Subject: Crop-spraying drone, 20,000 a year

Hello,

We cast and mould parts for farm-machine makers and want a product of our own: a folding crop-spraying quadcopter with a 10 litre tank. Our customers are growers and contractors who treat small, steep or wet fields where a tractor can't go.

It must carry 10 L or 10 kg of liquid and put out at least 2.5 L/min, with lines that stand 2 bar. The operator must be able to change droplet size without changing the flow. With a full tank it should hover for at least 6 minutes. Our field chargers and generators are planned around 51.8 V packs and a full-load hover draw of 3.4 kW.

One person handles it alone. Without liquid, but with its battery, it may weigh 20 kg at most. Spread out, it must stay within 2.2 m each way over the turning rotors. Packed, it must fit a truck box 700 by 750 by 500 mm high. Packing it and changing the battery must need no tools, and it must stand by itself half packed. The tank must come out for cleaning.

It works in dust, sun and its own chemical mist, and is hosed down each evening. It must hold its height over the crop and notice obstacles ahead. The plastics that enclose the battery cells must be UL 94 V-0.

We aim at a works cost of 2,500 dollars, battery included. We'll invest in tools at this volume, but our moulding shop has no unscrewing cores.

Regards,
Product manager

---

**What the aircraft has to lift**

I take 16.8 kg ready to fly plus 10 kg of liquid. Hover then needs 26.8 × 9.81 / 4 = 65.7 N from each rotor, or 66.5 N with the rotors' lean. I size the structure for 118 N a rotor, the estimated thrust at 3,400 rpm. That gives 4 × 118 / 263 = 1.8 times the full weight for climbing and braking.

**Decisions**

1. **Rotors of 838 mm.** At equal thrust and efficiency, hover power falls as diameter grows. A 711 mm rotor would draw 3.4 × 838 / 711 = 4.0 kW. A 965 mm rotor would almost touch its neighbour in plan, as the leaning front and rear rotors' centres lie only 970 mm apart. At 838 mm the gap is over 130 mm.

2. **Arms that fold along the sides.** Folding down fails: an arm is 480 mm from joint to motor, and the higher pair sits only 308 mm above the ground. So the front arms fold back and the rear arms forward, 120.5° each. They would meet at one height, so the front arms sit at 230 mm and the rear at 308 mm. The front hinges are also canted 7°, and their pins stand 28 mm beside the arm's axis. This sinks the motor by (480 × sin 120.5° + 28 × (1 - cos 120.5°)) × sin 7° = 56 mm as it folds.

3. **Tank ahead of the battery.** A battery on top of the tank would reach 378 + 134 = 512 mm, too high for the box. One behind the other, both lift straight out. The full tank lies about 63 mm ahead of the rotors' middle and the 3.8 kg battery 110 mm behind it. Their moments, 6.2 and 4.1 N m, partly cancel.

4. **Two cast end frames joined by two beams.** The frames carry hinges and electronics. The beams slope 11° to join the two arm heights, and their hollows take the cables. Each frame's inner wall, nominally 5 mm, carries the arms' moment across. Braces support the hinge pads. I estimate 115 MPa in the corner at full thrust, against about 160 MPa yield for A380.

5. **Aluminium arm tubes.** Carbon would save about 0.2 kg over four arms, under 1% of take-off mass. The cost aim decides for 28 × 1.5 mm 6061-T6. At the socket's mouth, 118 N × 422 mm / 786 mm³ = 63 MPa, well below the 276 MPa yield.

6. **An over-centre clasp under each joint.** A plain locking pin needs play: 0.1 mm over 50 mm becomes 1 mm at the motor. A threaded collar collects residue and can be left half tight. Lift opens the joint at the bottom, so the clasp sits there, 50 mm below the upper edge. Full thrust asks for 118 × 480 / 50 = 1.1 kN, and the clasp is set to pull 1.6 kN. Three conical springs keep the pull, a thin nut sets it, and a red sleeve hooks over the shut lever.

7. **Direct-drive motors.** Each rotor needs an estimated 2.3 N m in hover and 4.1 N m at full thrust. The motor gives 3 N m rated and 5 N m peak. At 84 rpm/V, 51.8 V allows 4,350 rpm unloaded. Full thrust takes 3,400 / 84 = 40 V plus the windings' drop, so it has to be tried on a nearly empty pack. Two 6900 bearings carry the 10 mm shaft. Air enters under the yoke, passes the windings and is flung out by a fan under the rotor cover.

8. **Blades that fold on the hub.** Each blade reaches 398 mm from its pivot, so it lies along the 480 mm arm. Glass-filled nylon suits the volume. The estimated neck stress is 30 MPa at most. A long spin test with damp blades has to show that they bear it without fatigue or creep.

9. **Spinning discs for the droplets.** Pressure nozzles tie droplet size to flow. Two 54 mm discs have motors of their own, so speed sets the droplets and the pumps set the flow. At 9,000 rpm the rim runs at π × 0.054 × 150 = 25 m/s. Two pumps give 2 × 1.5 = 3 L/min. A 0.3 bar valve in each line stops siphoning.

10. **A 14-cell, 9.5 Ah battery.** It holds 51.8 × 9.5 = 492 Wh, which is 8.7 minutes at 3.4 kW. It drops into a ramped tray on to a floating blade plug, and a leaf catch holds it.

11. **Skids for a half-packed aircraft.** The front arms fold first. That moves about 3 kg back by 0.7 m, and the balance point by 3 × 0.7 / 16.8 = 0.12 m. The feet stand 195 mm ahead of the middle and 245 mm behind it. The battery alone puts the balance point 3.8 × 124 / 16.8 = 28 mm back beforehand, so 245 - 125 - 28 = 92 mm are left for other uneven masses.

**Power and signals**

- Hover draws 3,400 / 51.8 = 66 A. Each arm has its own 40 A fuse.
- Front-arm feeds run through the beams. Wires run inside the arm tubes, with 42 mm of slack for folding.
- Spray hoses run outside, tied along the rear arms.
- Speed controllers have their own bus, with a separate throttle line each. Their body-end plugs have seven ways, so they can't enter a four-way sensor socket.

**How the pieces are made at 20,000 a year**

- Frames, hinge parts, motor mounts and controller housings: die-cast A380, drafted, with working faces, bores and holes machined. The controller housing is also its heat sink.
- Beams, tubes, skids and crossbeam: 6061-T6 sections, cut and drilled; the skids are bent soft, then hardened to T6.
- Motor bases, bells and hubs: turned aluminium. Shafts: hardened 420 stainless.
- Clasps: folded 304 links, cast and hardened 420 levers, headed pins.
- Blades, tray and lances: moulded PA6-GF30. Nose cover, tail cover and tail pan: ASA, for sunlight. Battery case and lid: PC-ABS V0.
- Tank: blown HDPE, 2.2 mm nominal wall. Cap and outlet nut: moulded PP, with threads cut afterwards because there are no unscrewing cores.
- Gaskets and pads: die-cut sheet.
- Bought: stators, magnets, bearings, cells, battery manager, pumps, atomiser motors, radars, cameras, antennas, valves and fasteners.

**Assembly and service**

1. Screw the frames to the beams; add skids and crossbeam.
2. Fit the front and rear electronics.
3. Build each motor and screw it to its mount, then bond mount, tube and connector in a jig that sets the tilt.
4. Screw on the hinge bases, hang the arms, fit the clasps and set each thin nut for about 90 N at the handle.
5. Thread the cables, screw the lances to the rear controller housings and close the pods.
6. Fit tray, pumps, spray module and covers.
7. Fit tank and battery, check motor directions, and put the blades on last.

In service, the battery lifts out once its catch is pressed. The tank comes out after its hose coupling is parted, its level sensor is unplugged and two turn-buttons are turned.

**Check against the brief**

- 10 L or 10 kg: 10 kg is met by calculation, as 4 × 118 = 472 N lift 28 × 9.81 = 275 N. 10 L isn't shown yet: with an estimated tank volume of 10.4 L the margin is thin, so it is to be confirmed by filling, and the tank enlarged if it falls short.
- 20 kg without liquid: met by calculation. I took 16.8 kg, but a sum of the pieces with wiring suggests about 18 kg, still inside; to be weighed.
- One person alone: to be tested, with about 18 kg to lift and about 90 N at each clasp.
- 2.2 m spread: met, 2 × (570 + 419) = 1,978 mm before tilt; rotors of 914 mm would make it 2 × (570 + 457) = 2,054 mm, still inside.
- Truck box: met, about 600 × 660 × 411 mm.
- 51.8 V: met, 14 × 3.7 = 51.8 V.
- 3.4 kW hover: missed by calculation, as about 18 kg without liquid raises it to 3.4 × (28 / 26.8)^1.5 = 3.6 kW. The rotors must grow to 914 mm before release, for 3.6 × 838 / 914 = 3.3 kW, which is to be measured. This narrows the gap between neighbours to 970 - 914 = 56 mm, and the folded front blades, (914 - 838) / 2 = 38 mm longer, would be struck by the lamps under the rear arms as these swing in; so the two arm levels must lie further apart, for which the truck box has 500 - 411 = 89 mm of height left, and blade clearance in flight and when folded has to be worked out again. At 3,400 rpm the larger rotors would pull about 118 × (914 / 838)^4 = 167 N each, so their top speed must be cut to keep to 118 N.
- 6 minutes' hover: to be tested; by calculation 6.5 minutes, even at 3.6 kW with 80% of the charge.
- 2.5 L/min: to be tested through valves, meter and nozzles; the pumps are rated at 3 L/min together. Lines at 2 bar: to be tested.
- Droplet size independent of flow: met by separate drives; the droplet range is to be tested.
- Tool-free packing and battery change, removable tank: met.
- Standing half packed: met by calculation on level ground; slopes to be tested.
- Height and obstacles: to be tested. Tank and pumps shade the belly radar, so a second radar looks forward through the nose cover.
- Dust, sun, mist and hosing: to be tested. Gaskets, grommets and varnished boards serve it; the motors stay open and rely on coated windings.
- UL 94 V-0: met by the material grades. Case and lid are PC-ABS V0, the gasket in their seam is silicone foam, and the film over the lid's button and lights is flame-retardant polycarbonate, both bought with a V-0 rating at their thickness. Ordinary EPDM foam and PET film would be somewhat cheaper, but have no such rating and would miss the need. The protection module, whose socket closes the opening in the case, is ordered with a V-0 housing.
- 20,000 a year: served by cast, moulded and stamped pieces.
- 2,500 dollars: not costed, so still open; a priced parts list is needed before tools are ordered. Aluminium tubes, eight like foot halves and one design of controller board for all arms serve it.

The frame corner has the smallest margin I know of and needs a load test first, with repeated loads too, as the yield stress doesn't cover fatigue. A lasting short from the battery rail to a bus wire destroys that bus's surge protection; the throttle lines are there to keep the rotors running. Before release, a tethered run with such a short applied has to show that they do. The model doesn't yet have the larger rotors: it still has those of 838 mm and the present arm levels.

design.py (build123d, millimetres) builds the pieces and their assembly, and ends with product, the parts list, where each made piece names the folder of its shop programs. Its other words: bodies: what moves as one, the first standing still; joins: how the copies of a body hold; joints: a tree, each at 0 in the pose drawn; stops: copies that meet at the end of a range; order: each copy with the way it comes from, and how far; show: about six seconds of the product at work; limbs: a latch, tab or flap that bends as part of its piece; carries: the load of its use; yearly: how many are made in a year; spec: the ratings, loads, sizes and flows of such a product; drives: what moves each axis; tools: tool points with their payload; balances: it walks, flies, swims or balances; harnesses: wires and cables with their ends, holds and runs, cut to length. Part 1 of 4:

FILE: design.py
"""Folding crop-spraying quadcopter with a 10 litre tank. The nose points to +y."""
import math
from collections import namedtuple
from functools import cache

from build123d import *


# ---- Airframe
FRONT_ROOT, REAR_ROOT, ROOT_Y = 167, 142, 222  # middles of the joint faces
FRONT_Z, REAR_Z = 230, 308  # arm axes over the floor
ARM, FRONT_SWEEP, REAR_SWEEP = 480, 33, 37  # joint face to motor; angles from x
TWIST, LEAN = 7, 5  # each motor turns about its arm and leans toward the hinge
TUBE_D, TUBE_WALL, TUBE_START, TUBE_END = 28, 1.5, 6, 402
SOCKET_D = 28.1  # bond line round the tube
ROTOR_ANGLES = (47, 28, -80, 23)  # from each arm's direction
DRAFT, CORE_DRAFT, SHELL, CAST_WALL, STOCK = 1, 1.5, 2.2, 2.5, 0.5
PITCH = {2.5: 0.45, 3: 0.5, 4: 0.7, 5: 0.8, 6: 1, 12: 1.5}
PILOT = 2.3  # for 2.9 thread-forming screws
WASHER_T = 0.8  # ISO 7089 M4
FOAM_T, FOAM_GAP = 2, 1.4  # closed-cell gaskets, free and fitted
FOAM_SINK = (FOAM_GAP - FOAM_T) / 2

# ---- End frames: origin on the inner wall at arm height, +y away from the tank
BAY, FRAME_H = 176, 22
FLOOR = -FRAME_H + CAST_WALL
FRONT_DEPTH, REAR_DEPTH = 124, 102
FRAME_WALL, SPAR_WALL, SEAL_Z = 3.5, 5, FRAME_H + FOAM_GAP  # the inner wall is the spar that carries the arms' moment across
PAD_W, PAD_T, PAD_BORE, LOOM_D = 42, 6, 24, 9.5
BEAM_X, BEAM_W, BEAM_H, BEAM_R, BEAM_SLOPE = 112, 20, 30, 3, 11
BEAM_WALL, BEAM_FLANK, BEAM_SOLE = 3.4, 7, 4.5  # each wall is as thick as its screws engage
BEAM_Z = (FRONT_Z + REAR_Z) / 2
WAY_X, WAY_Z, WAY_D, BEAM_GAP = BEAM_X + (BEAM_WALL - BEAM_FLANK) / 2, 2, 18, 4  # cable way into each beam, near the spar's neutral axis
EAR_X, EAR_T, EAR_L, EAR_SCREWS = BEAM_X + BEAM_W / 2, 5, 47, (10, 25, 40)
BOARD_T, BOARD_Z, FLIGHT_Z = 1.6, -11, 20
Card = namedtuple("Card", "length width centre holes hole_d leads lead_d openings", defaults=((), 0, ()))
PLUG_Y, PLUG_BLADES, PLUG_SIGNALS, PLUG_GUIDE, PLUG_SCREW, PLUG_W, PLUG_D = 20, (-18, -10, 10, 18), (-2.5, 2.5), 24, 26, 56, 18
POWER_CARD = Card(100, 80, (0, 48), [(x, y) for x in (-45, 45) for y in (-35, 35)], 3.2, [(x, PLUG_Y - 48) for x in PLUG_BLADES], 4,
                  [(x, PLUG_Y - 48, 3.2) for x in (PLUG_SCREW, -PLUG_SCREW)])
CABLE_CARD = Card(130, 45, (0, 38.5), [(x, y) for x in (-60, 60) for y in (-18, 18)], 3.2)
FLIGHT_CARD = Card(104, 50, (0, 92), [(x, y) for x in (-35, 35) for y in (-20, 20)], 3.2)
SPRAY_CARD = Card(76, 42, (0, 51), [(-24, -16), (24, -16), (-24, 16), (24, 16)], 3.2)
ESC_CARD = Card(146, 34, (-41, 0), [(-55, 0), (-15, 0), (55.5, 0)], 2.7, openings=[(44.5, 0, 9)])
IMU_CARD = Card(40, 30, (0, 79), [(x, y) for x in (-15, 15) for y in (-10, 10)], 3.2)
DAMPER_D, DAMPER_H, DAMPER_STUD, DAMPER_NUT, IMU_WEIGHT, IMU_WASHER = 8, 8, 6, 4.5, 6, 0.5
BRACE_END, BRACE_TOP, CLIP_REACH, CLIP_R, CLIP_TAB = (80, 46), 20, 10, 5, 2.4
LINK_SLOT, PAN_POSTS = (-68, 51), [(x, y) for s in (-1, 1) for x, y in ((s * 82, 10), (s * 31, 91))]
SKY_RADAR_Y, UNIT_SCREW = 8, 11  # sensors hang on two M3 screws, this far from their lead
SKY_POSTS = [(UNIT_SCREW, SKY_RADAR_Y), (-UNIT_SCREW, SKY_RADAR_Y)]
NOSE_UNITS = ((0, 104), (-60, 96), (60, 96))  # camera and two lamps
NOSE_RADAR_SCREW, WALL_LEAD = 25, 6  # the forward radar looks through the nose cover

# ---- Skids
LEG_D, LEG_WALL, LEG_Y, SPLAY, SKID_X, FOOT_R = 20, 1.5, 198, 6, 138, 14
SKID_R, ARCH_ANGLE, ARCH_RAMP = 40, 40, 42
RAKE, RAKE_DROP = 27, 48  # the rear legs lean back, so that it stands with the front arms folded
TOE_RAKE, TOE_DROP = 26, 66  # and the front legs forward, so that it stands with the rear arms folded
LEG_SOCKET, LEG_BOLT, SOCKET_FLAT = 34, 15, 14
CROSS_Z, CROSS_A, SPACER_D, LEG_SPACER = 166, 12, 8, 20
FOOT_ANGLE, FOOT_EAR, FOOT_EAR_ANGLE = 36, 24.5, 18

# ---- Hinge: origin in the middle of the joint face, x along the arm
BLOCK, BASE_L, BASE_SEAT, BASE_BORE, BASE_SCREW = 20, 30, 6, 25, 14
HINGE_Y, KNUCKLE_R, KNUCKLE_H, FORK_H, FORK_PLAY = 28, 7.8, 12, 20.5, 0.06
HINGE_PIN, HINGE_SHANK, HINGE_BUSH, HINGE_BUSH_L, HINGE_FLANGE, HINGE_FLANGE_D = 6, 40, 8, 8, 1, 14
HINGE_THREAD, HINGE_SPRING = 9.5, 1.3  # a conical washer keeps 3.4 kN on the bushes' flanges: 7 N m of friction hold a folded arm against its weight
SENSOR_Y, SENSOR_D, SENSOR_L, SENSOR_GAP = 16.2, 4, 26, 0.2
CONNECTOR_L, CONNECTOR_BLOCK, CONNECTOR_D = 58, 28, 35
ROOT_PIN, POD_PIN = 15, -100
# The clasp lies under the joint, where lift would open it; its heights count downward. It is set to pull 1.6 kN against 1.1 kN at full thrust
LINK_X, LINK_Z, LINK_L, LINK_T, LINK_GAP, LINK_WEB, LINK_R = -12.5, 30, 37, 1.52, 16.4, 8, 5
LINK_TAIL, LINK_HEEL, LINK_NOSE = -3, (-9, -1.5), 40.9
LUG_W, LUG_H, SADDLE, SADDLE_FLOOR, CAM_R, CAM_THROW, PAST_CENTRE = 16, 7.25, 10, 3, 6.5, 2.5, 20
SADDLE_RIM, SADDLE_KNEE = 7, 23  # beyond its root the saddle is set back, so that a spanner reaches the thin nut
HANDLE_W, HANDLE_T, HANDLE_L = 10, 6, 54
DISC_SPRING_D, DISC_SPRING_BORE, DISC_SPRING_T, DISC_SPRING_FREE, DISC_SPRINGS, ANVIL_H, ANVIL_TRAVEL = 11, 5.3, 1.2, 1.55, 3, 3.5, 0.2  # DIN 6796 M5
ANVIL_X = LINK_X + LINK_L - CAM_THROW * math.cos(math.radians(PAST_CENTRE)) - CAM_R - ANVIL_H
STACK_L, THIN_NUT_H = 4.4, 2.7  # the shut springs bear on a thin nut, which is turned along the adjuster to set the pull
PIN_D, PIN_HOLE, PIN_GRIP, PIN_L = 3.95, 4, 19.6, 22
SLEEVE_X, SLEEVE_L, SLEEVE_D, HOOK_L, HOOK_T, SLEEVE_PIN, SLEEVE_PIN_D = CONNECTOR_BLOCK + 0.1, 18, 41, 10, 4, 15.5, 3
SLEEVE_PIN_FREE = 3.14  # where the spring pin stands out of its hole
FOLD, LINK_SWING, LEVER_SWING, SLEEVE_TURN, BLADE_LEAD, BLADE_LAG = 120.5, 45, 78, 45, 131.5, 121

# ---- Pod: origin where the tube's axis meets the motor's, x outward
POD_SPLIT, POD_GAP, POD_TOP, POD_ROOF, POD_BOTTOM = -20, 0.8, 24, 5, -43
POD_UPPER = ((POD_SPLIT, 100, 0), (13, 98, 0), (29, 72, -2))  # height, across flats, shift
POD_LOWER = ((POD_SPLIT - POD_GAP, 100, 0), (-23, 99.8, 0), (-46, 50, 4))
BOX_END, BOX_W, BOX_FLOOR, ESC_Z = -120, 42, -35, -31
POD_WELLS, POD_EARS, POD_SEAT = ((26, 26), (26, -26)), ((-84, 24.2), (-84, -24.2)), -24.5
SINK_X, LENS_X, LEAD_Y, LEAD_HOLE, HANGER_Y = -36, -109, 24, 14, 15
LEAD_OUT_D, LEAD_OUT_Z = 11.6, -POD_ROOF - 1  # the stator's potted lead-out
BREATHER_D, BREATHER_Z, BREATHER_SHIFT, DIMPLE_X, DIMPLE_Z = 6, 2, 8, -66, -6

# ---- Motor: heights over its seat
STATOR_D, STATOR_H, STATOR_Z, STATOR_BORE, SLOTS, POLES, AIR_GAP = 62, 24, 8, 28, 24, 28, 0.4
BEARING_D, BEARING_W, SHAFT_D, RACE_D = 22, 6, 10, 13.8  # 6900
MOTOR_BASE_D, MOTOR_FLANGE, MOTOR_PCD = 68, 5, 44
STEM = STATOR_Z + STATOR_H
BELL_D, YOKE_BORE, YOKE_Z, YOKE_H, BELL_H = 70, 66.8, 7.5, 30, 7.5
AIR_HOLES, AIR_HOLE_D, AIR_PCD, FAN_H, FAN_VANES = 8, 11, 48, 3, 12  # air enters under the yoke and is flung out under the cover
FAN_KEY_R, FAN_KEY_H = 27.5, 1  # the vanes that cross an air hole reach into it, so that the bell drives the fan
BELL_TOP = STEM + BELL_H
SHAFT_HEAD, SHAFT_HEAD_H, SHAFT_TAIL = 14, 2.5, -4
HUB_D, HUB_STEP, HUB_FOOT, HUB_H, HUB_PCD, COVER_D, COVER_T = 62, 56, 34, 12, 26, 86, 2

# ---- Propeller, 33 x 9 inch: 67 N and 2.3 N m at 2550 rpm in full-load hover, 118 N and 4.1 N m at 3400 rpm
PIVOT, ROOT_D, ROOT_T, BLADE_WASHER, CLAMP_T, CLAMP_W, CONING = 21, 32, 6.7, 2, 3.42, 20, 1.8  # at this coning lift and whirl nearly balance: 19 MPa in the neck in hover, 30 at most
BUSH_D, BUSH_L = 10, 12  # the bolt is tight on this bush; a curved washer, 1.6 free and 1.3 fitted, gives the blade 0.5 N m of friction
BLADE = ((25, 28, 6.2, 0, 0), (35, 31.5, 6.2, 0.5, 0), (50, 36, 6.4, 8, 0.3), (70, 44, 6.4, 15, 1.1), (100, 57, 6, 15.5, 2.3), (135, 66, 5.4, 13.5, 3.4),
         (190, 67, 4.9, 10.8, 3.4), (260, 59, 4.2, 8, 3), (330, 49, 3.3, 6.4, 2.5), (385, 37, 2.6, 5.5, 1.9), (408, 27, 2.1, 5, 1.3),
         (419, 17, 1.7, 5, 0.7))  # radius, chord, thickness, angle, camber
BLADE_SPRING = (18, 10.5, 0.8, 1.6)  # DIN 137 A10: outside, bore, thickness, free height
CHORD_SHIFT = -0.08
BUSH_FOOT = -BLADE_WASHER - ROOT_T / 2
BLADE_Z = BELL_TOP + HUB_H - BUSH_FOOT

# ---- Lance: in the motor's frame
LANCE_PAD, LANCE_FLANGE, LANCE_D, KNEE_Z, CRANK, KNEE_R = 1.5, 4.4, 19, -98, 40, 20
LANCE_TOP, PAD_SQUEEZE, FLANGE_W, FLANGE_L, LAND_D = POD_BOTTOM - LANCE_PAD, 0.3, 26, 41, 6.6
HEAD_X, HEAD_D, HEAD_TOP, HEAD_BOTTOM = -56, 34, -142, -193
SPINNER_D, SPINNER_L, SPINNER_Z, DISC_D, DISC_Z = 26, 24, -183, 54, -204
SPINDLE_D, SPINDLE_FLAT, DISC_HUB, DISC_BOSS = 5, 2, 8, 3
NOZZLE_R, NOZZLE_Z, NOZZLE_ANGLE, NOZZLE_D, NOZZLE_SEAT, NOZZLE_L = 12, -197, 25, 5, 25, 37
LANCE_EARS, EAR_H = ((-14, -66), (12.5, -92), (-76, -170)), 3

# ---- Covers: half outlines in the end frames' coordinates
CREASE, TAIL_TOP, NOSE_TOP, PAN_Z, BUMP_Z = -21, 43, 52, -47, -57
TAIL_PLAN = ((134, 0.3), (134, 94), (115, 114))
TAIL_ROOF = ((121, 1.6), (121, 85), (107, 101))
PAN_FLOOR = ((118, 0.8), (118, 84), (104, 100))
NOSE_PLAN = ((158, 0.3), (158, 18), (114, 114), (72, 138))
NOSE_WAIST = ((132, 1.4), (132, 20), (104, 109), (67, 133))
NOSE_ROOF = ((104, 1.8), (104, 22), (84, 102), (54, 121))
WELL_PLAN = ((92, 0), (92, 53), (57, 99))  # the sealed part of the tail pan
BUMP_X, BUMP_Y, TAIL_RADAR_Y, RADAR_PAD, FLOW_Y = 61, 61, 85, 8, 14
PAN_PORTS, LEAD_PORT = ((-72, 19), (72, 19), (66, 31), (80, 31)), 5  # right pump, left pump, belly radar, level sensor
RTK_AT, STATUS_Z, PAN_BOARD_Z, COVER_WASHER = (105, 16), -28, -37, 1
LID_W, LID_D, LID_FINS, FIN_PITCH, FIN_WINDOW = 62, 48, 7, 6.6, (50, 36)
LID_H = NOSE_TOP - SHELL - FOAM_GAP - FLIGHT_Z - BOARD_T
RADIO_X, RADIO_W, RADIO_D, RADIO_H = -15, 24, 34, LID_H - CAST_WALL - 1.6

# ---- Battery and what hangs under its tray
PACK_Y, PACK_Z, PACK_W, PACK_D, PACK_H, PACK_RIM, PACK_LID, PACK_DRAFT = -124, 224, 170, 86, 117, 95, 17, 0.6
CASE_H, MANAGER_Z, SOCKET_Y = PACK_H - FOAM_GAP, 110, -BAY - PLUG_Y - PACK_Y
PACK_NOSE, PACK_NOSE_W, HANDLE_X, HANDLE_FOOT, HANDLE_RISE = -96, 72, 68, 60, 14
PACK_SCREWS = [(side * x, y) for side in (-1, 1) for x, y in ((89.5, -28), (89.5, 28), (22, PACK_NOSE + 5.5))]
TRAY_RIB, TRAY_FLANGE, TRAY_SCREW, TRAY_W, TRAY_D, TRAY_TOP, TRAY_RAMP, TRAY_PLAY = 3, 3, 32, 190, 92, 100, 20, 0.25
CATCH_T, CATCH_W, CATCH_SCREW, CATCH_R, CATCH_FOOT, CATCH_FLARE, CATCH_TAB = 0.61, 32, 10, 3.2, 8, 35, 16
TOOTH_X, TOOTH_W, TOOTH_H = 105, 16, 6  # the lid's square tooth stands in the catch's window
RADAR_D, RADAR_H, RADAR_PCD = 80, 62, 56
PUMP_X, PUMP_Y, PUMP_Z, PUMP_H, PUMP_STUD = 69, -142, 171.8, 44, 10

# ---- Tank: half section at its parting plane
TANK_Y, TANK_HALF, TANK_END, TANK_WALL = 49, 123, 9, 2.2
TANK_TOP, TANK_BOTTOM, TANK_HEAD, TANK_WAIST, TANK_FLOOR, TANK_BILGE = 378, 168, 135, 100.5, 78, 14
GROOVE_X, GROOVE_H, LATCH_R, LATCH_W, LATCH_T, LATCH_PIN, LATCH_SHANK = 90, 13, 19, 18, 3.42, 6, 4  # two turn-buttons under the beams stand in grooves of the tank
LATCH_SPRING = (0.8, 12.5, 6.2, 0.35)  # DIN 2093 C12.5, 130 N: free height, outside, bore, thickness
GRIP_W, GRIP_H, GRIP_DEPTH, BUMPER_X, VENT_D = 90, 24, 15, 50, 10
NECK_X, NECK_Z, NECK_TILT, NECK_D, NECK_H, NECK_PITCH, CAP_D, CAP_H, CAP_DOME = -83, 376, 10, 72, 24, 5, 83, 18, 2.5
SUMP_D, SUMP_H, SUMP_BORE, SEAL_T, SEAL_GAP, RING_BORE, RING_CORD = 36, 15.5, 22, 3, 2.1, 27, 2
ELBOW_Y, ELBOW_Z, ELBOW_END, OUTLET_FLANGE, NUT_RIM = 4, -19, -11, 3.2, 13.6  # the elbow hangs low enough for the nut to back off
COUPLING_L, BARB_X, BARB_Y = 24, 9, -60

ADD, CUT, KEEP = Mode.ADD, Mode.SUBTRACT, Mode.INTERSECT
UP, DOWN = (0, 0, 1), (0, 0, -1)
SIDES = (1, -1)
FLIP = Rot(180, 0, 0)


def sin(degrees):
    return math.sin(math.radians(degrees))


def cos(degrees):
    return math.cos(math.radians(degrees))


def tan(degrees):
    return math.tan(math.radians(degrees))


def at(place, x=0, y=0, z=0):
    return [round(v, 4) for v in (place * Pos(x, y, z)).position]


def way(place, x=0, y=0, z=0):
    return [round(v, 7) for v in (place * Pos(x, y, z)).position - place.position]


def on_circle(diameter, count, start=45):
    return [(diameter / 2 * cos(start + 360 * k / count), diameter / 2 * sin(start + 360 * k / count)) for k in range(count)]


def card_holes(card):
    return [(card.centre[0] + x, card.centre[1] + y) for x, y in card.holes]


# ---- Places
Arm = namedtuple("Arm", "name side front hinge clasp pod motor seat rotor")


def lay_arm(name, sx, sy, rotor_angle):
    """side: +1 where the hinge bolt stands to the left of the arm, seen from the body."""
    x, z, angle = (FRONT_ROOT, FRONT_Z, FRONT_SWEEP) if sy > 0 else (REAR_ROOT, REAR_Z, REAR_SWEEP)
    level = Pos(sx * x, sy * ROOT_Y, z) * Rot(0, 0, sy * (90 - sx * (90 - angle))) * Pos(ARM, 0, 0)
    pod = level * Rot(sx * sy * TWIST, 0, 0)
    motor = pod * Rot(0, -LEAN, 0)
    hinge = (pod if sy > 0 else level) * Pos(-ARM, 0, 0)  # canted front hinges let the front arms fold under the rear ones
    return Arm(name, -sx * sy, sy > 0, hinge, hinge * FLIP, pod, motor, motor * Pos(0, 0, POD_TOP), motor * Pos(0, 0, POD_TOP) * Rot(0, 0, rotor_angle))


ARMS = [lay_arm(*corner, angle) for corner, angle in zip((("front right", 1, 1), ("front left", -1, 1), ("rear left", -1, -1), ("rear right", 1, -1)), ROTOR_ANGLES)]
FRONT_ARMS, REAR_ARMS = ARMS[:2], ARMS[2:]
NOSE, TAIL = Pos(0, BAY, FRONT_Z), Pos(0, -BAY, REAR_Z) * Rot(0, 0, 180)
SLOPE = Pos(0, 0, BEAM_Z) * Rot(-BEAM_SLOPE, 0, 0)
TILT = Rot(0, -LEAN, 0)
PACK, TANK = Pos(0, PACK_Y, PACK_Z), Pos(0, TANK_Y, TANK_BOTTOM)
NECK = Pos(NECK_X, 0, NECK_Z - TANK_BOTTOM) * Rot(0, -NECK_TILT, 0)
NOZZLE = Pos(HEAD_X + NOZZLE_R, 0, NOZZLE_Z) * Rot(0, NOZZLE_ANGLE, 0)
PAN_LEAN = math.degrees(math.atan2(TAIL_PLAN[2][1] - PAN_FLOOR[2][1], CREASE - PAN_Z))
STATUS = Pos(0, TAIL_PLAN[2][1] - (CREASE - STATUS_Z) * tan(PAN_LEAN), STATUS_Z) * Rot(-90, 0, 0)
NOSE_WALL = Pos(0, FRONT_DEPTH, -FRAME_H) * Rot(DRAFT - 90, 0, 0) * Pos(0, -FRAME_H, 0)


def beam_z(y):
    return BEAM_Z - y * tan(BEAM_SLOPE)


def skid_place(side):
    return Pos(side * SKID_X, 0, FOOT_R) * Rot(0, -side * SPLAY, 0)


def leg_top(arm_z):
    """Length of a leg along the skid's plane, from the foot's centre line."""
    return round((arm_z - FRAME_H - 5.5 - FOOT_R) / cos(SPLAY))


def frame_pads(front):
    """Each hinge base's back face in its end frame, with the side of its bolt."""
    frame, arms = (NOSE, FRONT_ARMS) if front else (TAIL, REAR_ARMS)
    return [(frame.inverse() * arm.hinge * Pos(-BASE_L, 0, 0), arm.side) for arm in arms]


def pad_planes(front):
    """Level planes on the two hinge pads, x along the arm."""
    return [Plane(pad.position, x_dir=way(pad, x=1), z_dir=UP) for pad, _ in frame_pads(front)]


def frame_legs(front):
    """Each leg's upper end in its end frame."""
    z = FRONT_Z if front else REAR_Z
    return [Pos(0, LEG_Y - BAY, -z) * skid_place(side) * Pos(0, 0, leg_top(z)) for side in SIDES]


def cover_posts(front):
    return [(side * x, y) for side in SIDES for x, y in (((76, 13), (74, 106)) if front else ((58, 13), (61, 75)))]


def frame_plan(front, by=0, spar=None):
    """An end frame's outline, moved inward; spar: where its inner side lies instead."""
    depth, sweep_angle = (FRONT_DEPTH, FRONT_SWEEP) if front else (REAR_DEPTH, REAR_SWEEP)
    corner = max(pad_planes(front), key=lambda pad: pad.origin.X).from_local_coords((-2, -PAD_W / 2 - 2))
    plan = inset(both_sides([(corner.X, -20), (corner.X, corner.Y), (corner.X - (depth - corner.Y) * tan(sweep_angle), depth)]), by)
    return [(x, y if y > 0 else by if spar is None else spar) for x, y in plan]


def cable_ways(front):
    """Where the cables pass an end frame's inner wall, z into the frame."""
    return [Pos(side * WAY_X, 0, WAY_Z if front else -WAY_Z) * Rot(-90, 0, 0) for side in SIDES]


TRAY_RIM = Pos(0, 0, beam_z(PACK_Y) - PACK_Z) * Rot(-BEAM_SLOPE, 0, 0) * Pos(0, 0, -BEAM_H / 2)
CROSS_W = (CROSS_Z - FOOT_R) / cos(SPLAY)
CROSS_X = SKID_X - CROSS_W * sin(SPLAY)
CROSS_GRIP = CROSS_A + LEG_D / 2 - math.sqrt((LEG_D / 2 - LEG_WALL) ** 2 - (SPACER_D / 2) ** 2) + LEG_SPACER
SHIN = (leg_top(REAR_Z) - RAKE_DROP - SKID_R * (1 + sin(RAKE))) / cos(RAKE)
TOE_SHIN = (leg_top(FRONT_Z) - TOE_DROP - SKID_R * (1 + sin(TOE_RAKE))) / cos(TOE_RAKE)
FOOT_Y = (LEG_Y + TOE_SHIN * sin(TOE_RAKE) - SKID_R * cos(TOE_RAKE), SKID_R * cos(RAKE) - SHIN * sin(RAKE) - LEG_Y)
ARCH_RUN = 2 * SKID_R * sin(ARCH_ANGLE) + ARCH_RAMP * cos(ARCH_ANGLE)


# ---- Sketches and features
def outline(points, radius=0):
    with BuildSketch() as sketch:
        Polygon(*points, align=None)
        if radius:
            fillet(sketch.vertices(), radius)
    return sketch.sketch


def corners(x0, x1, y0, y1):
    return [(x0, y0), (x1, y0), (x1, y1), (x0, y1)]


def oblong(width, height, radius=0, x=0, y=0):
    return outline(corners(x - width / 2, x + width / 2, y - height / 2, y + height / 2), radius)


def both_sides(half):
    return [*half, *[(-x, y) for x, y in reversed(half)]]


def inset(points, by):
    """An anticlockwise polygon with each side moved inward."""
    moved = []
    for before, here, after in zip([points[-1], *points], points, [*points[1:], points[0]]):
        a, b = (Vector(here) - Vector(before)).normalized(), (Vector(after) - Vector(here)).normalized()
        shift = Vector(-a.Y - b.Y, a.X + b.X) * (by / (1 + a.dot(b)))
        moved.append((here[0] + shift.X, here[1] + shift.Y))
    return moved


def octagon(flats, shift):
    return [(x + shift, y) for x, y in on_circle(flats / cos(22.5), 8, 22.5)]


def prism(sketch, start, end, draft=0, mode=ADD, plane=Plane.XY):
    """Extrudes a sketch between two levels of a plane, narrowing by the draft."""
    extrude(plane.offset(start) * sketch, amount=end - start, taper=draft, mode=mode)


def facets(rows, mode=ADD, plane=Plane.XY):
    """A ruled loft through rows of level, corners and corner radius."""
    loft([(plane.offset(level) * outline(points, radius)).face() for level, points, radius in rows], ruled=True, mode=mode)


def posts(spots, diameter, start, end, draft=0, mode=ADD, plane=Plane.XY):
    """Round bosses or cored holes between two levels of a plane, narrowing by the draft."""
    radius, length = diameter / 2, abs(end - start)
    feet = [Plane(plane.from_local_coords((x, y, start)), z_dir=plane.z_dir * (end - start)) for x, y in spots]
    add([Solid.make_cone(radius, radius - length * tan(draft), length, foot) if draft else Solid.make_cylinder(radius, length, foot) for foot in feet], mode=mode)


def post(diameter, start, end, draft=0, mode=ADD, plane=Plane.XY):
    posts([(0, 0)], diameter, start, end, draft, mode, plane)


def turned(profile, mode=ADD, x=0):
    """Revolves a profile of radius and height about an upright axis."""
    revolve(Pos(x, 0, 0) * (Plane.XZ * outline(profile)), Axis((x, 0, 0), UP), mode=mode)


Drilled = namedtuple("Drilled", "at along d depth thread flat reamed sink", defaults=(0, False, False, 0))  # thread: tapped depth; flat: flat-bottomed; sink: chamfer at its mouth


def hole_on(place, spot, along, *sizes, **kind):
    return Drilled(at(place, *spot), way(place, *along), *sizes, **kind)


def core_size(hole):
    return round(hole.d - PITCH[hole.d], 2) if hole.thread else hole.d


def drill(holes):
    tools = []
    for hole in holes:
        r = core_size(hole) / 2
        mouth = [(hole.d / 2, 0), (hole.d / 2, hole.thread), (r, hole.thread)] if hole.thread else [(r + hole.sink, 0), (r, hole.sink)] if hole.sink else [(r, 0)]
        profile = outline([(0, 0), *mouth, (r, hole.depth), (0, hole.depth + (0 if hole.flat else r / tan(59)))])
        tools.append(Plane(hole.at, z_dir=hole.along) * Solid.revolve(Plane.XZ * profile.face(), 360, Axis.Z))
    add(tools, mode=CUT)


def mirrored(piece, plane=Plane.XZ):
    with BuildPart() as part:
        mirror(piece, plane)
    return part.part


def machined(blank, *holes):
    with BuildPart() as part:
        add(blank)
        drill(holes)
    return part.part


# ---- Centre frame
@cache
def cast_frame(front):
    depth, sweep_angle = (FRONT_DEPTH, FRONT_SWEEP) if front else (REAR_DEPTH, REAR_SWEEP)
    pads = pad_planes(front)
    with BuildPart() as part:
        prism(outline(frame_plan(front), 3), -FRAME_H, FRAME_H, DRAFT)
        (x, y), end = frame_plan(front, FRAME_WALL)[1:3]
        prism(outline(both_sides([(x + (y - SPAR_WALL) * tan(sweep_angle), SPAR_WALL), end]), 6.5 if front else 5), FRAME_H, FLOOR, DRAFT, CUT)
        for pad in pads:
            prism(outline(corners(-PAD_T, STOCK + 0.8, -PAD_W / 2, PAD_W / 2), 1.5), -FRAME_H, FRAME_H, DRAFT, plane=pad)
            heel = pad.from_local_coords((-4, math.copysign(PAD_W / 2 + 1, pad.origin.X)))
            brace = Vector(math.copysign(BRACE_END[0], heel.X), BRACE_END[1]) - heel
            facets([(z, corners(0, brace.length, -half, half), 0) for z, half in ((FLOOR, 2.5), (BRACE_TOP, 1.5))], plane=Plane(heel, x_dir=brace, z_dir=UP))  # braces the pad: 115 MPa in the corner at full thrust
            if not front:  # fills the narrow fork between brace and wall
                fork = [heel, heel + brace.normalized() * 14, heel + pad.y_dir * math.copysign(14, heel.X)]
                prism(outline([(point.X, point.Y) for point in (fork[::-1] if heel.X > 0 else fork)]), FLOOR, BRACE_TOP, DRAFT)
        for side in SIDES:
            prism(oblong(EAR_T + 2, EAR_L + 2.5, 1.5, side * (EAR_X + EAR_T / 2), (2.5 - EAR_L) / 2), -FRAME_H, FRAME_H, DRAFT)
            prism(oblong(2.4, depth - 4, 0, side * 24, depth / 2), FLOOR, FLOOR + 3, 3)  # floor ribs
        for x, y in cover_posts(front) + (SKY_POSTS if front else []):
            wall = Plane(Pos(x, y, 0) * Rot(0, 0, math.copysign(90 + sweep_angle, x) if y > depth / 2 else 0))
            facets([(z, corners(-half, half, -half, half), 0.6) for z, half in ((FLOOR, 4.4), (FRAME_H, 3.6))], plane=wall)
            facets([(z, corners(-half, half, -12, 0), 0) for z, half in ((FLOOR, 2), (FRAME_H - 2, 1.2))], plane=wall)  # ties the post to the wall
        for leg in frame_legs(front):
            x, y, z = at(leg, z=-LEG_BOLT)
            prism(oblong(29, 2 * (SOCKET_FLAT - (FRAME_H + z) * tan(0.6)), 10, x, y), -FRAME_H, -FRAME_H - LEG_SOCKET, 0.6)
            posts([(x, y)], 16.6, -FRAME_H - LEG_SOCKET, -FRAME_H - 1, CORE_DRAFT, CUT)
        if front:
            posts(card_holes(FLIGHT_CARD), 8, FLOOR, FLIGHT_Z, DRAFT)
            posts(card_holes(CABLE_CARD) + card_holes(IMU_CARD), 7, FLOOR, BOARD_Z, CORE_DRAFT)
            for side in SIDES:
                prism(oblong(8, 9, 1.5, side * NOSE_RADAR_SCREW, depth - 6), FLOOR, 5, DRAFT)
            posts(NOSE_UNITS, 11, FLOOR, -FRAME_H, 3, CUT)
            posts([(x + side * UNIT_SCREW, y) for x, y in NOSE_UNITS for side in SIDES], 3.6, FLOOR, -FRAME_H, 3, CUT)
        else:
            posts(PAN_POSTS, 8, -FRAME_H, PAN_Z + SHELL, CORE_DRAFT)
            posts(card_holes(POWER_CARD), 9, FLOOR, BOARD_Z - DAMPER_H, 3)
            posts(card_holes(POWER_CARD), 7, -FRAME_H, BOARD_Z - DAMPER_H - 11.5, 3)
            prism(oblong(16, 26, 4, *LINK_SLOT), FLOOR, -FRAME_H, 3, CUT)
    return part.part


def frame_holes(front):
    frame, holes = NOSE if front else TAIL, []
    for pad, side in frame_pads(front):
        holes += [hole_on(pad, (0, 0, 0), (-1, 0, 0), PAD_BORE, PAD_T + 0.5), hole_on(pad, (0, -side * SENSOR_Y, 0), (-1, 0, 0), 5, PAD_T + 1)]
        holes += [hole_on(pad, (0, y * BASE_SCREW, z * BASE_SCREW), (-1, 0, 0), 4, PAD_T + 3, PAD_T + 1.5) for y in SIDES for z in SIDES]
    for side in SIDES:
        holes += [Drilled((side * (EAR_X + EAR_T), -y, beam_z(at(frame, y=-y)[1]) - frame.position.Z), (-side, 0, 0), 6.2, EAR_T + 1) for y in EAR_SCREWS]
    for leg in frame_legs(front):
        holes.append(hole_on(leg, (0, 0, 3 - LEG_SOCKET), UP, LEG_D + 0.24, LEG_SOCKET - 3))  # 51/64 inch
        holes.append(hole_on(leg, (0, SOCKET_FLAT + 0.1, -LEG_BOLT), (0, -1, 0), 4.2, 2 * SOCKET_FLAT + 1))
    holes += [hole_on(place, (0, 0, 0), UP, WAY_D, SPAR_WALL + 1) for place in cable_ways(front)]
    tapped = [(*spot, FRAME_H) for spot in cover_posts(front)]
    if front:
        tapped += [(*spot, FLIGHT_Z) for spot in card_holes(FLIGHT_CARD)] + [(*spot, FRAME_H) for spot in SKY_POSTS]
        tapped += [(*spot, BOARD_Z) for spot in card_holes(CABLE_CARD) + card_holes(IMU_CARD)]
        holes += [hole_on(NOSE_WALL, (0, 0, 0.1), DOWN, WALL_LEAD + 3, 5), *[hole_on(NOSE_WALL, (side * NOSE_RADAR_SCREW, 0, 0.1), DOWN, 3, 7.7, 6.7) for side in SIDES]]
    else:
        holes += [Drilled((*spot, PAN_Z + SHELL), UP, 3, 9, 7.5) for spot in PAN_POSTS]
        tapped += [(*spot, BOARD_Z - DAMPER_H) for spot in card_holes(POWER_CARD)]
    return holes + [Drilled(spot, DOWN, 3, 9, 7.5) for spot in tapped]


EAR_CUTTER, PAD_LEDGE = 9.525, 0.4


def end_frame(front):
    with BuildPart() as part:
        add(cast_frame(front))
        for pad in pad_planes(front):
            prism(outline(corners(0, 3, -PAD_W / 2 - 1, PAD_W / 2 + 1)), FRAME_H, -FRAME_H + (0 if front else PAD_LEDGE), mode=CUT, plane=pad)
        for x in (EAR_X - EAR_CUTTER / 2, EAR_X + EAR_T + EAR_CUTTER / 2):
            for side in SIDES:
                prism(oblong(EAR_CUTTER, 2 * EAR_L, 4.76, side * x, -EAR_L - 0.1), -FRAME_H, FRAME_H, mode=CUT)
        drill(frame_holes(front))
    return part.part


def make_front_frame():
    return end_frame(True)


def make_rear_frame():
    return end_frame(False)


def gasket(outside, inside):
    # closed-cell foam, self-adhesive: silicone in the battery, EPDM elsewhere
    with BuildPart() as part:
        prism(outside, 0, FOAM_T)
        prism(inside, 0, FOAM_T, mode=CUT)
    return part.part


def rim_gasket(front):
    return gasket(outline(frame_plan(front, 0.4), 2), outline(frame_plan(front, 4.4), 1))


def make_nose_gasket():
    return rim_gasket(True)


def make_tail_gasket():
    return rim_gasket(False)


def make_beam_grommet():
    """Seals a beam's end to the frame and keeps the cables off the edges of both"""
    with BuildPart() as part:
        prism(oblong(WAY_D + 3, 34, 3), -BEAM_GAP - 0.3, 0.7)
        post(WAY_D + 0.3, 0.7, SPAR_WALL + 1)
        prism(oblong(9, 15, 4), -BEAM_GAP - 0.3, SPAR_WALL + 1, mode=CUT)
        facets([(z, corners(-x, x, -7.5, 7.5), r) for z, x, r in ((0, 4.5, 4), (SPAR_WALL + 1, 7.4, 7))], CUT)
    return part.part


BEAM_HALF = (BAY - BEAM_GAP) / cos(BEAM_SLOPE)


def beam_holes(side):
    pack = PACK_Y / cos(BEAM_SLOPE)
    holes = [Drilled((side * BEAM_W / 2, end * (BAY - y) / cos(BEAM_SLOPE), 0), (-side, 0, 0), 6, BEAM_FLANK + 4, BEAM_FLANK + 2) for end in SIDES for y in EAR_SCREWS]
    holes += [Drilled((0, pack + end * TRAY_SCREW, -BEAM_H / 2), UP, 4, BEAM_SOLE + 4, BEAM_SOLE + 2) for end in SIDES]
    holes.append(Drilled((0, TANK_Y, -BEAM_H / 2), UP, 4, BEAM_SOLE + 4, BEAM_SOLE + 2))
    if side > 0:
        holes += [Drilled((-BEAM_W / 2, pack + end * CATCH_SCREW * cos(BEAM_SLOPE), end * CATCH_SCREW * sin(BEAM_SLOPE)), (1, 0, 0), 3, BEAM_WALL + 3, BEAM_WALL + 1.5) for end in SIDES]
    return holes


def beam_section(side):
    with BuildSketch() as sketch:
        RectangleRounded(BEAM_W, BEAM_H, BEAM_R)
        with Locations((side * (BEAM_WALL - BEAM_FLANK) / 2, (BEAM_SOLE - BEAM_WALL) / 2)):
            RectangleRounded(BEAM_W - BEAM_WALL - BEAM_FLANK, BEAM_H - BEAM_WALL - BEAM_SOLE, BEAM_R, mode=CUT)
    return sketch.sketch


def side_beam(side):
    mitre = BEAM_H * tan(BEAM_SLOPE)
    with BuildPart() as part:
        extrude(Plane.XZ * beam_section(side), amount=BEAM_HALF + mitre, both=True)
        ends = [(-BEAM_HALF + mitre, -BEAM_H), (BEAM_HALF + mitre, -BEAM_H), (BEAM_HALF - mitre, BEAM_H), (-BEAM_HALF - mitre, BEAM_H)]
        prism(outline(ends), -BEAM_W, BEAM_W, mode=KEEP, plane=Plane.YZ)
        drill(beam_holes(side))
    return part.part


def make_right_beam():
    return side_beam(1)


def make_left_beam():
    return side_beam(-1)


SKID_HOLES = [Drilled((0, y + LEG_D / 2, z), (0, -1, 0), 4.2, LEG_D + 1)
              for y, z in ((-LEG_Y, leg_top(REAR_Z) - LEG_BOLT), (LEG_Y, leg_top(FRONT_Z) - LEG_BOLT), (LEG_Y, CROSS_W))]
SKID_HOLES.append(Drilled((0, LEG_Y - LEG_D / 2, CROSS_W), (0, 1, 0), SPACER_D + 0.2, 5))


def make_skid():
    toe, front_knee = TOE_SHIN + SKID_R * tan((90 + TOE_RAKE + ARCH_ANGLE) / 2), leg_top(FRONT_Z) - TOE_DROP
    heel, knee = SHIN + SKID_R * tan((90 + RAKE + ARCH_ANGLE) / 2), leg_top(REAR_Z) - RAKE_DROP
    crown, rise = ARCH_RUN - SKID_R * tan(ARCH_ANGLE / 2), 2 * SKID_R * (1 - cos(ARCH_ANGLE)) + ARCH_RAMP * sin(ARCH_ANGLE)
    with BuildPart() as part:
        with BuildLine(Plane.YZ):
            FilletPolyline((-LEG_Y, leg_top(REAR_Z)), (-LEG_Y, knee), (-LEG_Y - heel * sin(RAKE), knee - heel * cos(RAKE)),
                           (FOOT_Y[1] + crown, rise), (FOOT_Y[0] - crown, rise), (LEG_Y + toe * sin(TOE_RAKE), front_knee - toe * cos(TOE_RAKE)),
                           (LEG_Y, front_knee), (LEG_Y, leg_top(FRONT_Z)), radius=SKID_R)
        with BuildSketch(Plane((0, -LEG_Y, leg_top(REAR_Z)))):
            Circle(LEG_D / 2)
            Circle(LEG_D / 2 - LEG_WALL, mode=CUT)
        sweep()
        drill(SKID_HOLES)
    return part.part


FOOT_EARS = [(side * FOOT_EAR * sin(FOOT_EAR_ANGLE), -FOOT_EAR * cos(FOOT_EAR_ANGLE)) for side in SIDES]


def make_foot_half():
    """Two like halves close round a bend of the skid; the origin is the bend's centre."""
    reach = 2 * SKID_R
    with BuildPart() as part:
        Torus(SKID_R, FOOT_R)
        prism(outline([(0, 0), (-reach * tan(FOOT_ANGLE), -reach), (reach * tan(FOOT_ANGLE), -reach)]), 0, FOOT_R + 1, 3, KEEP)
        posts(FOOT_EARS[:1], 8, 0, EAR_H, DRAFT)
        posts(FOOT_EARS[1:], 8, 0, 7, DRAFT)
        Torus(SKID_R, LEG_D / 2, mode=CUT)
        posts(FOOT_EARS[:1], 6.6, FOOT_R, EAR_H, DRAFT, CUT)
        posts(FOOT_EARS[:1], 3.2, 0, EAR_H, mode=CUT)
        posts(FOOT_EARS[1:], PILOT, 0, 7, mode=CUT)
    return part.part


CROSS_HALF = round(CROSS_X) + 10
CROSS_HOLES = [Drilled((side * CROSS_X, CROSS_A / 2, 0), (0, -1, 0), 4.5, CROSS_A + 1) for side in SIDES]


def make_crossbeam():
    with BuildPart() as part:
        with BuildSketch(Plane.YZ):
            RectangleRounded(CROSS_A, CROSS_A, LEG_WALL)
            Rectangle(CROSS_A - 2 * LEG_WALL, CROSS_A - 2 * LEG_WALL, mode=CUT)
        extrude(amount=CROSS_HALF, both=True)
        drill(CROSS_HOLES)
    return part.part


# ---- Hinge and clasp
BASE_SCREWS = [(y * BASE_SCREW, z * BASE_SCREW) for y in SIDES for z in SIDES]
FORK_GAP, FORK_ROOT, FORK_LEAD = KNUCKLE_H + HINGE_FLANGE + FORK_PLAY / 2, BLOCK + 0.1, ((-9, 1), (-6.3, 0))
NOSE_STOP = [(out * sin(FOLD) + along * cos(FOLD), HINGE_Y - out * cos(FOLD) + along * sin(FOLD)) for out, along in ((KNUCKLE_R - 0.2, 0.2), (HINGE_Y - BLOCK + 8 * tan(2), 8))]


def lug(sketch, low, high, plane=Plane.XY):
    """A lug with that outline, whose flanks are drafted away from the joint face."""
    reach = BASE_L
    lean = reach * tan(DRAFT)
    flanks = [(-reach, low + lean), (0, low), (reach, low + lean), (reach, high - lean), (0, high), (-reach, high - lean)]
    with BuildPart() as part:
        prism(sketch, low - 1, high + 1, plane=plane)
        prism(outline(flanks), -50, 50, mode=KEEP, plane=Plane((0, 0, 0), x_dir=(1, 0, 0), z_dir=-plane.y_dir))
    return part.part


def knuckle(web):
    with BuildSketch() as sketch:
        with Locations((0, HINGE_Y)):
            Circle(KNUCKLE_R)
        add(outline(web))
    return sketch.sketch


@cache
def cast_hinge_base():
    with BuildPart() as part:
        prism(oblong(2 * BLOCK, 2 * BLOCK, 6), 0, -BASE_L, DRAFT, plane=Plane.YZ)
        add(lug(knuckle([(0, 18), (0, HINGE_Y + 1), *NOSE_STOP, (0, 39.6), (-5.6, 35.4), (-10, 25), (-18, 18)]), -KNUCKLE_H - STOCK, KNUCKLE_H + STOCK))  # its nose stops the folded arm
        add(FLIP * lug(outline([(0, 18), (0, LINK_Z + LUG_H), (LINK_X - 2, LINK_Z + 6.6), (LINK_X - 6, LINK_Z + 2.5), (LINK_X - 6, 18)]), -LUG_W / 2, LUG_W / 2, Plane.XZ))
        plinth = LINK_Z + LINK_HEEL[0] * sin(LINK_SWING) + LINK_HEEL[1] * cos(LINK_SWING) - 0.05
        prism(outline(corners(-11, 11, -plinth - 18 * tan(DRAFT), -18), 1), 0, -22, DRAFT, plane=Plane.YZ)  # stops the hanging link
        post(BASE_BORE, 0, -BASE_L, DRAFT, CUT, Plane.YZ)
        post(BASE_BORE + 1.6, 0, -1, 40, CUT, Plane.YZ)
        for side in SIDES:
            posts([(0, HINGE_Y)], HINGE_BUSH - 0.6, side * (KNUCKLE_H + STOCK), 0, 2, CUT)
        for spot in ((11, 0), (0, -11)):  # hollows the roots of the knuckle and the lug
            prism(oblong(13, 13, 3, *spot), 0, -20, CORE_DRAFT, CUT, Plane.YZ)
        prism(oblong(9.4, 15.6, 3.5, 15.1), 0, -11, CORE_DRAFT, CUT, Plane.YZ)
        prism(oblong(10.8, 13, 3, 0, 1.3 - LINK_Z), 0, -9, 2, CUT, Plane.YZ)  # room for the adjuster's nut
        posts(BASE_SCREWS, 8.6, 0, BASE_SEAT - BASE_L, DRAFT, CUT, Plane.YZ)
        posts(BASE_SCREWS, 4.8, BASE_SEAT - BASE_L, -BASE_L, 2, CUT, Plane.YZ)
    return part.part


def hinge_base_holes(side):
    return [*[Drilled((0, side * HINGE_Y, end * KNUCKLE_H), (0, 0, -end), HINGE_BUSH, KNUCKLE_H + 2, reamed=True, sink=0.4) for end in SIDES],
            Drilled((LINK_X, LUG_W / 2, -LINK_Z), (0, -1, 0), PIN_HOLE, LUG_W + 2, reamed=True), Drilled((0, -side * SENSOR_Y, 0), (-1, 0, 0), SENSOR_D + 0.1, BASE_L + 1)]


def hinge_base(side):
    with BuildPart() as part:
        add(cast_hinge_base() if side > 0 else mirrored(cast_hinge_base()))
        for end in SIDES:
            prism(oblong(2 * BASE_L, 30, 0, 0, side * (FORK_ROOT + 15)), end * KNUCKLE_H, end * BLOCK, mode=CUT)
        drill(hinge_base_holes(side))
    return part.part


def make_left_hinge_base():
    return hinge_base(1)


def make_right_hinge_base():
    return hinge_base(-1)


@cache
def cast_connector():
    ear = knuckle([(0, 15), (21, 15), (21, 17), (5, 33.7), (0, 31)])
    saddle = outline([(0, 18), (SADDLE, 18), (SADDLE, BLOCK), (SADDLE_RIM, SADDLE_KNEE), (SADDLE_RIM, LINK_Z + LUG_H - 0.2), (0, LINK_Z + LUG_H)])
    with BuildPart() as part:
        prism(oblong(2 * BLOCK, 2 * BLOCK, 6), 0, CONNECTOR_BLOCK, 2, plane=Plane.YZ)
        post(CONNECTOR_D, CONNECTOR_BLOCK, CONNECTOR_L, DRAFT, plane=Plane.YZ)
        add(lug(ear, FORK_GAP - STOCK, FORK_H))
        add(lug(ear, -FORK_H, STOCK - FORK_GAP))
        add(FLIP * lug(saddle, -LUG_W / 2, LUG_W / 2, Plane.XZ))  # saddle for the adjuster
        posts([(0, -LINK_Z)], DISC_SPRING_D + 0.7, SADDLE_RIM, SADDLE_FLOOR, 2, CUT, Plane.YZ)
        post(SOCKET_D - 2 * STOCK, CONNECTOR_L, TUBE_START + STOCK, DRAFT, CUT, Plane.YZ)
        for mouth in (0, TUBE_START + STOCK):
            post(BASE_BORE - 0.6, TUBE_START - 1, mouth, -2, CUT, Plane.YZ)
        posts(BASE_SCREWS, 7, 0, CONNECTOR_BLOCK - 4, 2, CUT, Plane.YZ)  # cored corners
        prism(oblong(12, 12, 3, 0, -11.5), 0, TUBE_START - 1.5, 2, CUT, Plane.YZ)  # hollows the root of the saddle
    return part.part


CONNECTOR_BORE = Drilled((CONNECTOR_L, 0, 0), (-1, 0, 0), SOCKET_D, CONNECTOR_L - TUBE_START, flat=True)
LEAD_IN = 0.6


def pin_seats(x, half_width, normal):
    """Two screws that stand square on drafted flanks and reach into the tube."""
    return [Plane((x + 6 * normal[0], side * half_width, 6 * normal[2]), z_dir=(normal[0], side * normal[1], normal[2])).location for side in SIDES]


ROOT_PINS = pin_seats(ROOT_PIN, BLOCK - (ROOT_PIN + 0.2) * tan(2), (sin(2), cos(2), 0))
POD_PINS = pin_seats(POD_PIN, BOX_W / 2 + POD_SPLIT * tan(DRAFT), (0, cos(DRAFT), sin(DRAFT)))


def connector_holes(side):
    return [Drilled((0, side * HINGE_Y, FORK_H), DOWN, HINGE_PIN, 2 * FORK_H + 2, reamed=True, sink=0.4), Drilled((0, 0, -LINK_Z), (1, 0, 0), 5.1, SADDLE_FLOOR + 1),
            Drilled((SLEEVE_X + SLEEVE_PIN, 0, CONNECTOR_D / 2), DOWN, SLEEVE_PIN_D, 5), *[hole_on(seat, (0, 0, 0), DOWN, 4, 11, 9) for seat in ROOT_PINS]]

def connector(side):
    with BuildPart() as part:
        add(cast_connector() if side > 0 else mirrored(cast_connector()))
        cheek = [(x, FORK_GAP + flare) for x, flare in (*FORK_LEAD, (CONNECTOR_BLOCK, 0))]
        prism(outline([*[(x, -z) for x, z in cheek], *reversed(cheek)]), -side * FORK_ROOT, -side * 2 * BLOCK, mode=CUT, plane=Plane.XZ)
        drill([CONNECTOR_BORE, *connector_holes(side)])
        post(SOCKET_D + 2 * LEAD_IN, CONNECTOR_L, CONNECTOR_L - 1, 45, CUT, Plane.YZ)
    return part.part


def make_left_connector():
    return connector(1)


def make_right_connector():
    return connector(-1)


LINK_CHEEK = [(LINK_TAIL, LINK_WEB - LINK_T), (LINK_TAIL, LINK_R), (LINK_HEEL[0], 1.5), LINK_HEEL, (-3.5, -LINK_R), (LINK_L + 3, -LINK_R), (LINK_L + LINK_R, -2.5),
              (LINK_L + LINK_R, 2.5), (LINK_NOSE, LINK_R), (LINK_NOSE, LINK_WEB - LINK_T)]


def make_clasp_link():
    """A channel whose web stops the open lever. Let go, it hangs on its heel, clear of the folding arm."""
    top = LINK_WEB + LINK_T
    with BuildPart() as part:
        prism(oblong(LINK_GAP + 2 * LINK_T, 2 * top, 2 * LINK_T), LINK_HEEL[0], LINK_L + LINK_R, plane=Plane.YZ)
        prism(oblong(LINK_GAP, 2 * LINK_WEB, LINK_T), LINK_HEEL[0], LINK_L + LINK_R, mode=CUT, plane=Plane.YZ)
        prism(outline([(LINK_TAIL, top + 1), *LINK_CHEEK[1:-1], (LINK_NOSE, top + 1)]), -LINK_GAP, LINK_GAP, mode=KEEP, plane=Plane.XZ)
        posts([(0, 0), (LINK_L, 0)], PIN_HOLE, -LINK_GAP, LINK_GAP, mode=CUT, plane=Plane.XZ)
    return part.part


CAM_AXIS = (-CAM_THROW * cos(PAST_CENTRE), CAM_THROW * sin(PAST_CENTRE))


@cache
def cast_clasp_lever():
    rest = SLEEVE_D / 2 - LINK_Z  # the shut handle lies on the sleeve
    back = rest + HANDLE_T
    handle = outline([(0, -5), (10, rest), (36, rest), (HANDLE_L, -4), (HANDLE_L - 1, -1), (35, back - 2), (24, back), (10, back), (0, 5.5)], 1)
    with BuildPart() as part:
        posts([CAM_AXIS], 2 * CAM_R, -LUG_W / 2, LUG_W / 2, plane=Plane.XZ)
        prism(handle, -HANDLE_W / 2, HANDLE_W / 2, plane=Plane.XZ)
    return part.part


LEVER_HOLE = Drilled((0, LUG_W / 2, 0), (0, -1, 0), PIN_HOLE, LUG_W + 2, reamed=True)


def make_clasp_lever():
    return machined(cast_clasp_lever(), LEVER_HOLE)


def make_clasp_pin():
    with BuildPart() as part:
        post(7, 0, 1.5)
        post(PIN_D, 0, -PIN_L)
        turned(corners(1.6, PIN_D, -PIN_GRIP - 0.65, -PIN_GRIP), CUT)  # groove for DIN 6799 3.2
    return part.part


def make_lock_sleeve():
    """The safety catch: turned home, its hook closes over the shut handle, which lies at +x. An O-ring brakes it; a pin in its notch keeps it on and ends its turn."""
    r, foot = SLEEVE_D / 2, SLEEVE_L - HOOK_L
    throat = math.hypot(r + HANDLE_T, HANDLE_W / 2) + 0.2
    with BuildPart() as mouth:
        post(2 * throat, SLEEVE_L, foot, -0.6)
        prism(outline(corners(0, 40, -20, HANDLE_W / 2 + 0.3)), SLEEVE_L, foot, -0.6, KEEP)
    with BuildPart() as hook:
        post(2 * (throat + HOOK_T), SLEEVE_L, foot, 0.6)
        prism(outline(corners(r - 2.5, 40, -HANDLE_W / 2 - 0.5, HANDLE_W / 2 + HOOK_T + 0.5)), SLEEVE_L, foot, 0.6, KEEP)
        add(mouth.part, mode=CUT)
    with BuildPart() as part:
        post(SLEEVE_D, SLEEVE_L, 0, 0.6)
        add(hook.part)
        posts([(19.8 * cos(turn), side * 19.8 * sin(turn)) for turn in (66, 84, 102, 120) for side in SIDES], 3.4, SLEEVE_L, 3, DRAFT)  # grip ribs
        post(CONNECTOR_D + 0.4, 0, SLEEVE_L, DRAFT, CUT)
        post(CONNECTOR_D + 2.4, 0, 2.2, mode=CUT)
        fan = [(0, 0), *[(30 * cos(turn), 30 * sin(turn)) for turn in (180 - SLEEVE_TURN, 180)]]
        prism(outline(inset(fan, -SLEEVE_PIN_FREE / 2)), SLEEVE_PIN - SLEEVE_PIN_FREE / 2 - 0.1, SLEEVE_L, -DRAFT, CUT)
    return part.part


def tube_holes(twist):
    return [hole_on(place, (0, TUBE_D / 2, 0), (0, -1, 0), 4.2, TUBE_D + 1) for place in (Pos(ROOT_PIN, 0, 0), Pos(ARM + POD_PIN, 0, 0) * Rot(twist, 0, 0))]


def arm_tube(twist):
    with BuildPart() as part:
        post(TUBE_D, TUBE_START, TUBE_END, plane=Plane.YZ)
        post(TUBE_D - 2 * TUBE_WALL, TUBE_START, TUBE_END, mode=CUT, plane=Plane.YZ)
        drill(tube_holes(twist))
    return part.part


def make_front_tube():
    return arm_tube(0)


def make_rear_left_tube():
    return arm_tube(TWIST)


def make_rear_right_tube():
    return arm_tube(-TWIST)


# ---- Pod
@cache
def pod_upper(wall=0):
    """The faceted drum under the motor and the box round the tube; with a wall, the room inside them."""
    start = TUBE_END - ARM + 4 if wall else BOX_END
    with BuildPart() as part:
        facets([(z, octagon(flats - 2 * wall, shift), 12 - wall) for z, flats, shift in POD_UPPER])
        split(bisect_by=Plane(TILT).offset(POD_TOP - (POD_ROOF if wall else 0)), keep=Keep.BOTTOM)
        box = ((POD_SPLIT, BOX_W / 2), (7 - wall / 2, BOX_W / 2 - (7 - POD_SPLIT) * tan(DRAFT)), (17.5 - wall, 11 + wall / 2))
        facets([(z, corners(start + (z - POD_SPLIT) * tan(DRAFT), -30, wall - half, half - wall), 3 - wall / 2) for z, half in box])
    return part.part


@cache
def pod_undercroft():
    """Room for the controller's parts under the tube's socket."""
    with BuildPart() as part:
        prism(outline(corners(BOX_END + CAST_WALL, -60, 3 - BOX_W / 2, BOX_W / 2 - 3), 1.5), POD_SPLIT, -10, CORE_DRAFT)
        post(SOCKET_D + 2 * CAST_WALL, BOX_END, 0, mode=CUT, plane=Plane.YZ)
    return part.part


@cache
def cast_motor_mount():
    shoulder = TUBE_END - ARM - STOCK
    with BuildPart() as room:
        add([pod_upper(CAST_WALL), pod_undercroft()])
        posts(POD_WELLS, 8.6, POD_TOP, POD_SPLIT, DRAFT, CUT)
    with BuildPart() as part:
        add(pod_upper())
        prism(oblong(8.6, 2 * POD_EARS[0][1] + 8.6, 4, POD_EARS[0][0]), POD_SPLIT, -8, 2)
        add(room.part, mode=CUT)
        post(SOCKET_D - 2 * STOCK, BOX_END, shoulder, DRAFT, CUT, Plane.YZ)
        post(PAD_BORE + 0.2, shoulder, shoulder + 7, 2, CUT, Plane.YZ)
        post(20, POD_TOP + 3, POD_TOP - 8, 3, CUT, Plane((-POD_TOP * tan(LEAN), 0, 0)))  # clears the shaft's clip
    return part.part


MOUNT_BORE = Drilled((BOX_END, 0, 0), (1, 0, 0), SOCKET_D, TUBE_END - ARM - BOX_END, flat=True)
DRUM_LEAN = math.degrees(math.atan2((POD_UPPER[0][1] - POD_UPPER[1][1]) / 2, POD_UPPER[1][0] - POD_SPLIT))
BREATHERS = [Rot(0, 0, side * 135) * Pos(POD_UPPER[0][1] / 2, -side * BREATHER_SHIFT, POD_SPLIT) * Rot(0, 90 - DRUM_LEAN, 0) * Pos(POD_SPLIT - BREATHER_Z, 0, 0) for side in SIDES]
MOUNT_HOLES = [*[hole_on(TILT, (*spot, POD_TOP), DOWN, 4.3, POD_ROOF + 1) for spot in on_circle(MOTOR_PCD, 4)],
               hole_on(TILT, (0, LEAD_Y, POD_TOP), DOWN, LEAD_HOLE, POD_ROOF + 1),
               *[Drilled((*spot, POD_SPLIT), UP, 3, 8.5, 7) for spot in POD_WELLS + POD_EARS],
               *[hole_on(seat, (0, 0, 0.1), DOWN, BREATHER_D, CAST_WALL + 1) for seat in BREATHERS],
               *[Drilled((DIMPLE_X, side * BOX_W / 2, DIMPLE_Z), (0, -side, 0), 5, 0.5) for side in SIDES],  # the bonding jig takes the mount by these dimples
               *[hole_on(seat, (0, 0, 0), DOWN, 4, 11, 9) for seat in POD_PINS]]


def make_motor_mount():
    with BuildPart() as part:
        add(cast_motor_mount())
        drill([MOUNT_BORE, *MOUNT_HOLES])
        post(SOCKET_D + 4 * LEAD_IN, BOX_END, BOX_END + 2, 45, CUT, Plane.YZ)
    return part.part


@cache
def pod_lower(wall=0):
    rim = POD_SPLIT - POD_GAP
    with BuildPart() as part:
        facets([(z + (wall * 0.4 if z < rim else 0), octagon(flats - 2 * wall, shift), 12 - wall) for z, flats, shift in POD_LOWER])
        split(bisect_by=Plane(TILT).offset(POD_BOTTOM + wall), keep=Keep.TOP)
        prism(outline(inset(corners(BOX_END, -12, -BOX_W / 2, BOX_W / 2), wall), 3 - wall / 2), rim, BOX_FLOOR + wall, 3)
    return part.part


@cache
def cast_esc_housing():
    """The pod's lower half: it carries the speed controller and is its heat sink."""
    rim = POD_SPLIT - POD_GAP
    with BuildPart() as room:
        add(pod_lower(SHELL))
        posts(POD_WELLS, 13, POD_BOTTOM, rim, 2, CUT)
        prism(oblong(17, 32, 2, SINK_X), POD_BOTTOM, BOX_FLOOR + SHELL + 0.1, 3, CUT)  # seat for the thermal pad
    with BuildPart() as part:
        add(pod_lower())
        prism(oblong(8.6, 2 * POD_EARS[0][1] + 8.6, 4, POD_EARS[0][0]), rim, POD_SEAT, 2)
        add(room.part, mode=CUT)
        posts(POD_WELLS + POD_EARS, 6.4, rim, POD_SPLIT, 3)  # lands that set the squeeze of gasket and flange pad
        posts([(0, side * HANGER_Y) for side in SIDES], LAND_D, POD_BOTTOM, LANCE_TOP, 8, plane=Plane(TILT))
        for y in (-17, -12, -7, 7, 12, 17):
            prism(oblong(54, 2, 0, -71, y), BOX_FLOOR, BOX_FLOOR - 5, 3)
        posts(card_holes(ESC_CARD)[:2], 7, BOX_FLOOR, BOX_FLOOR - 5, 3)
        posts(card_holes(ESC_CARD)[:2], 6, BOX_FLOOR + SHELL, ESC_Z, 3)
        posts(card_holes(ESC_CARD)[2:], 6.6, POD_BOTTOM + 2.5, ESC_Z, 3)
        posts([(at(TILT, z=POD_BOTTOM + 5)[0], side * HANGER_Y) for side in SIDES], 8, POD_BOTTOM + 1.5, POD_BOTTOM + 10, 2)
        posts(POD_WELLS, 8.4, POD_BOTTOM, POD_SEAT, 2, CUT)
        posts(POD_WELLS + POD_EARS, 3.7, POD_SEAT, POD_SPLIT, 2, CUT)
        posts([(LENS_X, 0)], 9, BOX_FLOOR + SHELL, BOX_FLOOR, 3, CUT)
    return part.part


HOUSING_HOLES = [*[Drilled((*spot, ESC_Z), DOWN, 2.5, 6.8, 5.5) for spot in card_holes(ESC_CARD)],
                 hole_on(TILT, (0, 0, POD_BOTTOM), UP, 12, 4), *[hole_on(TILT, (0, side * HANGER_Y, LANCE_TOP), UP, 3, 9, 7.5) for side in SIDES]]


def make_esc_housing():
    return machined(cast_esc_housing(), *HOUSING_HOLES)
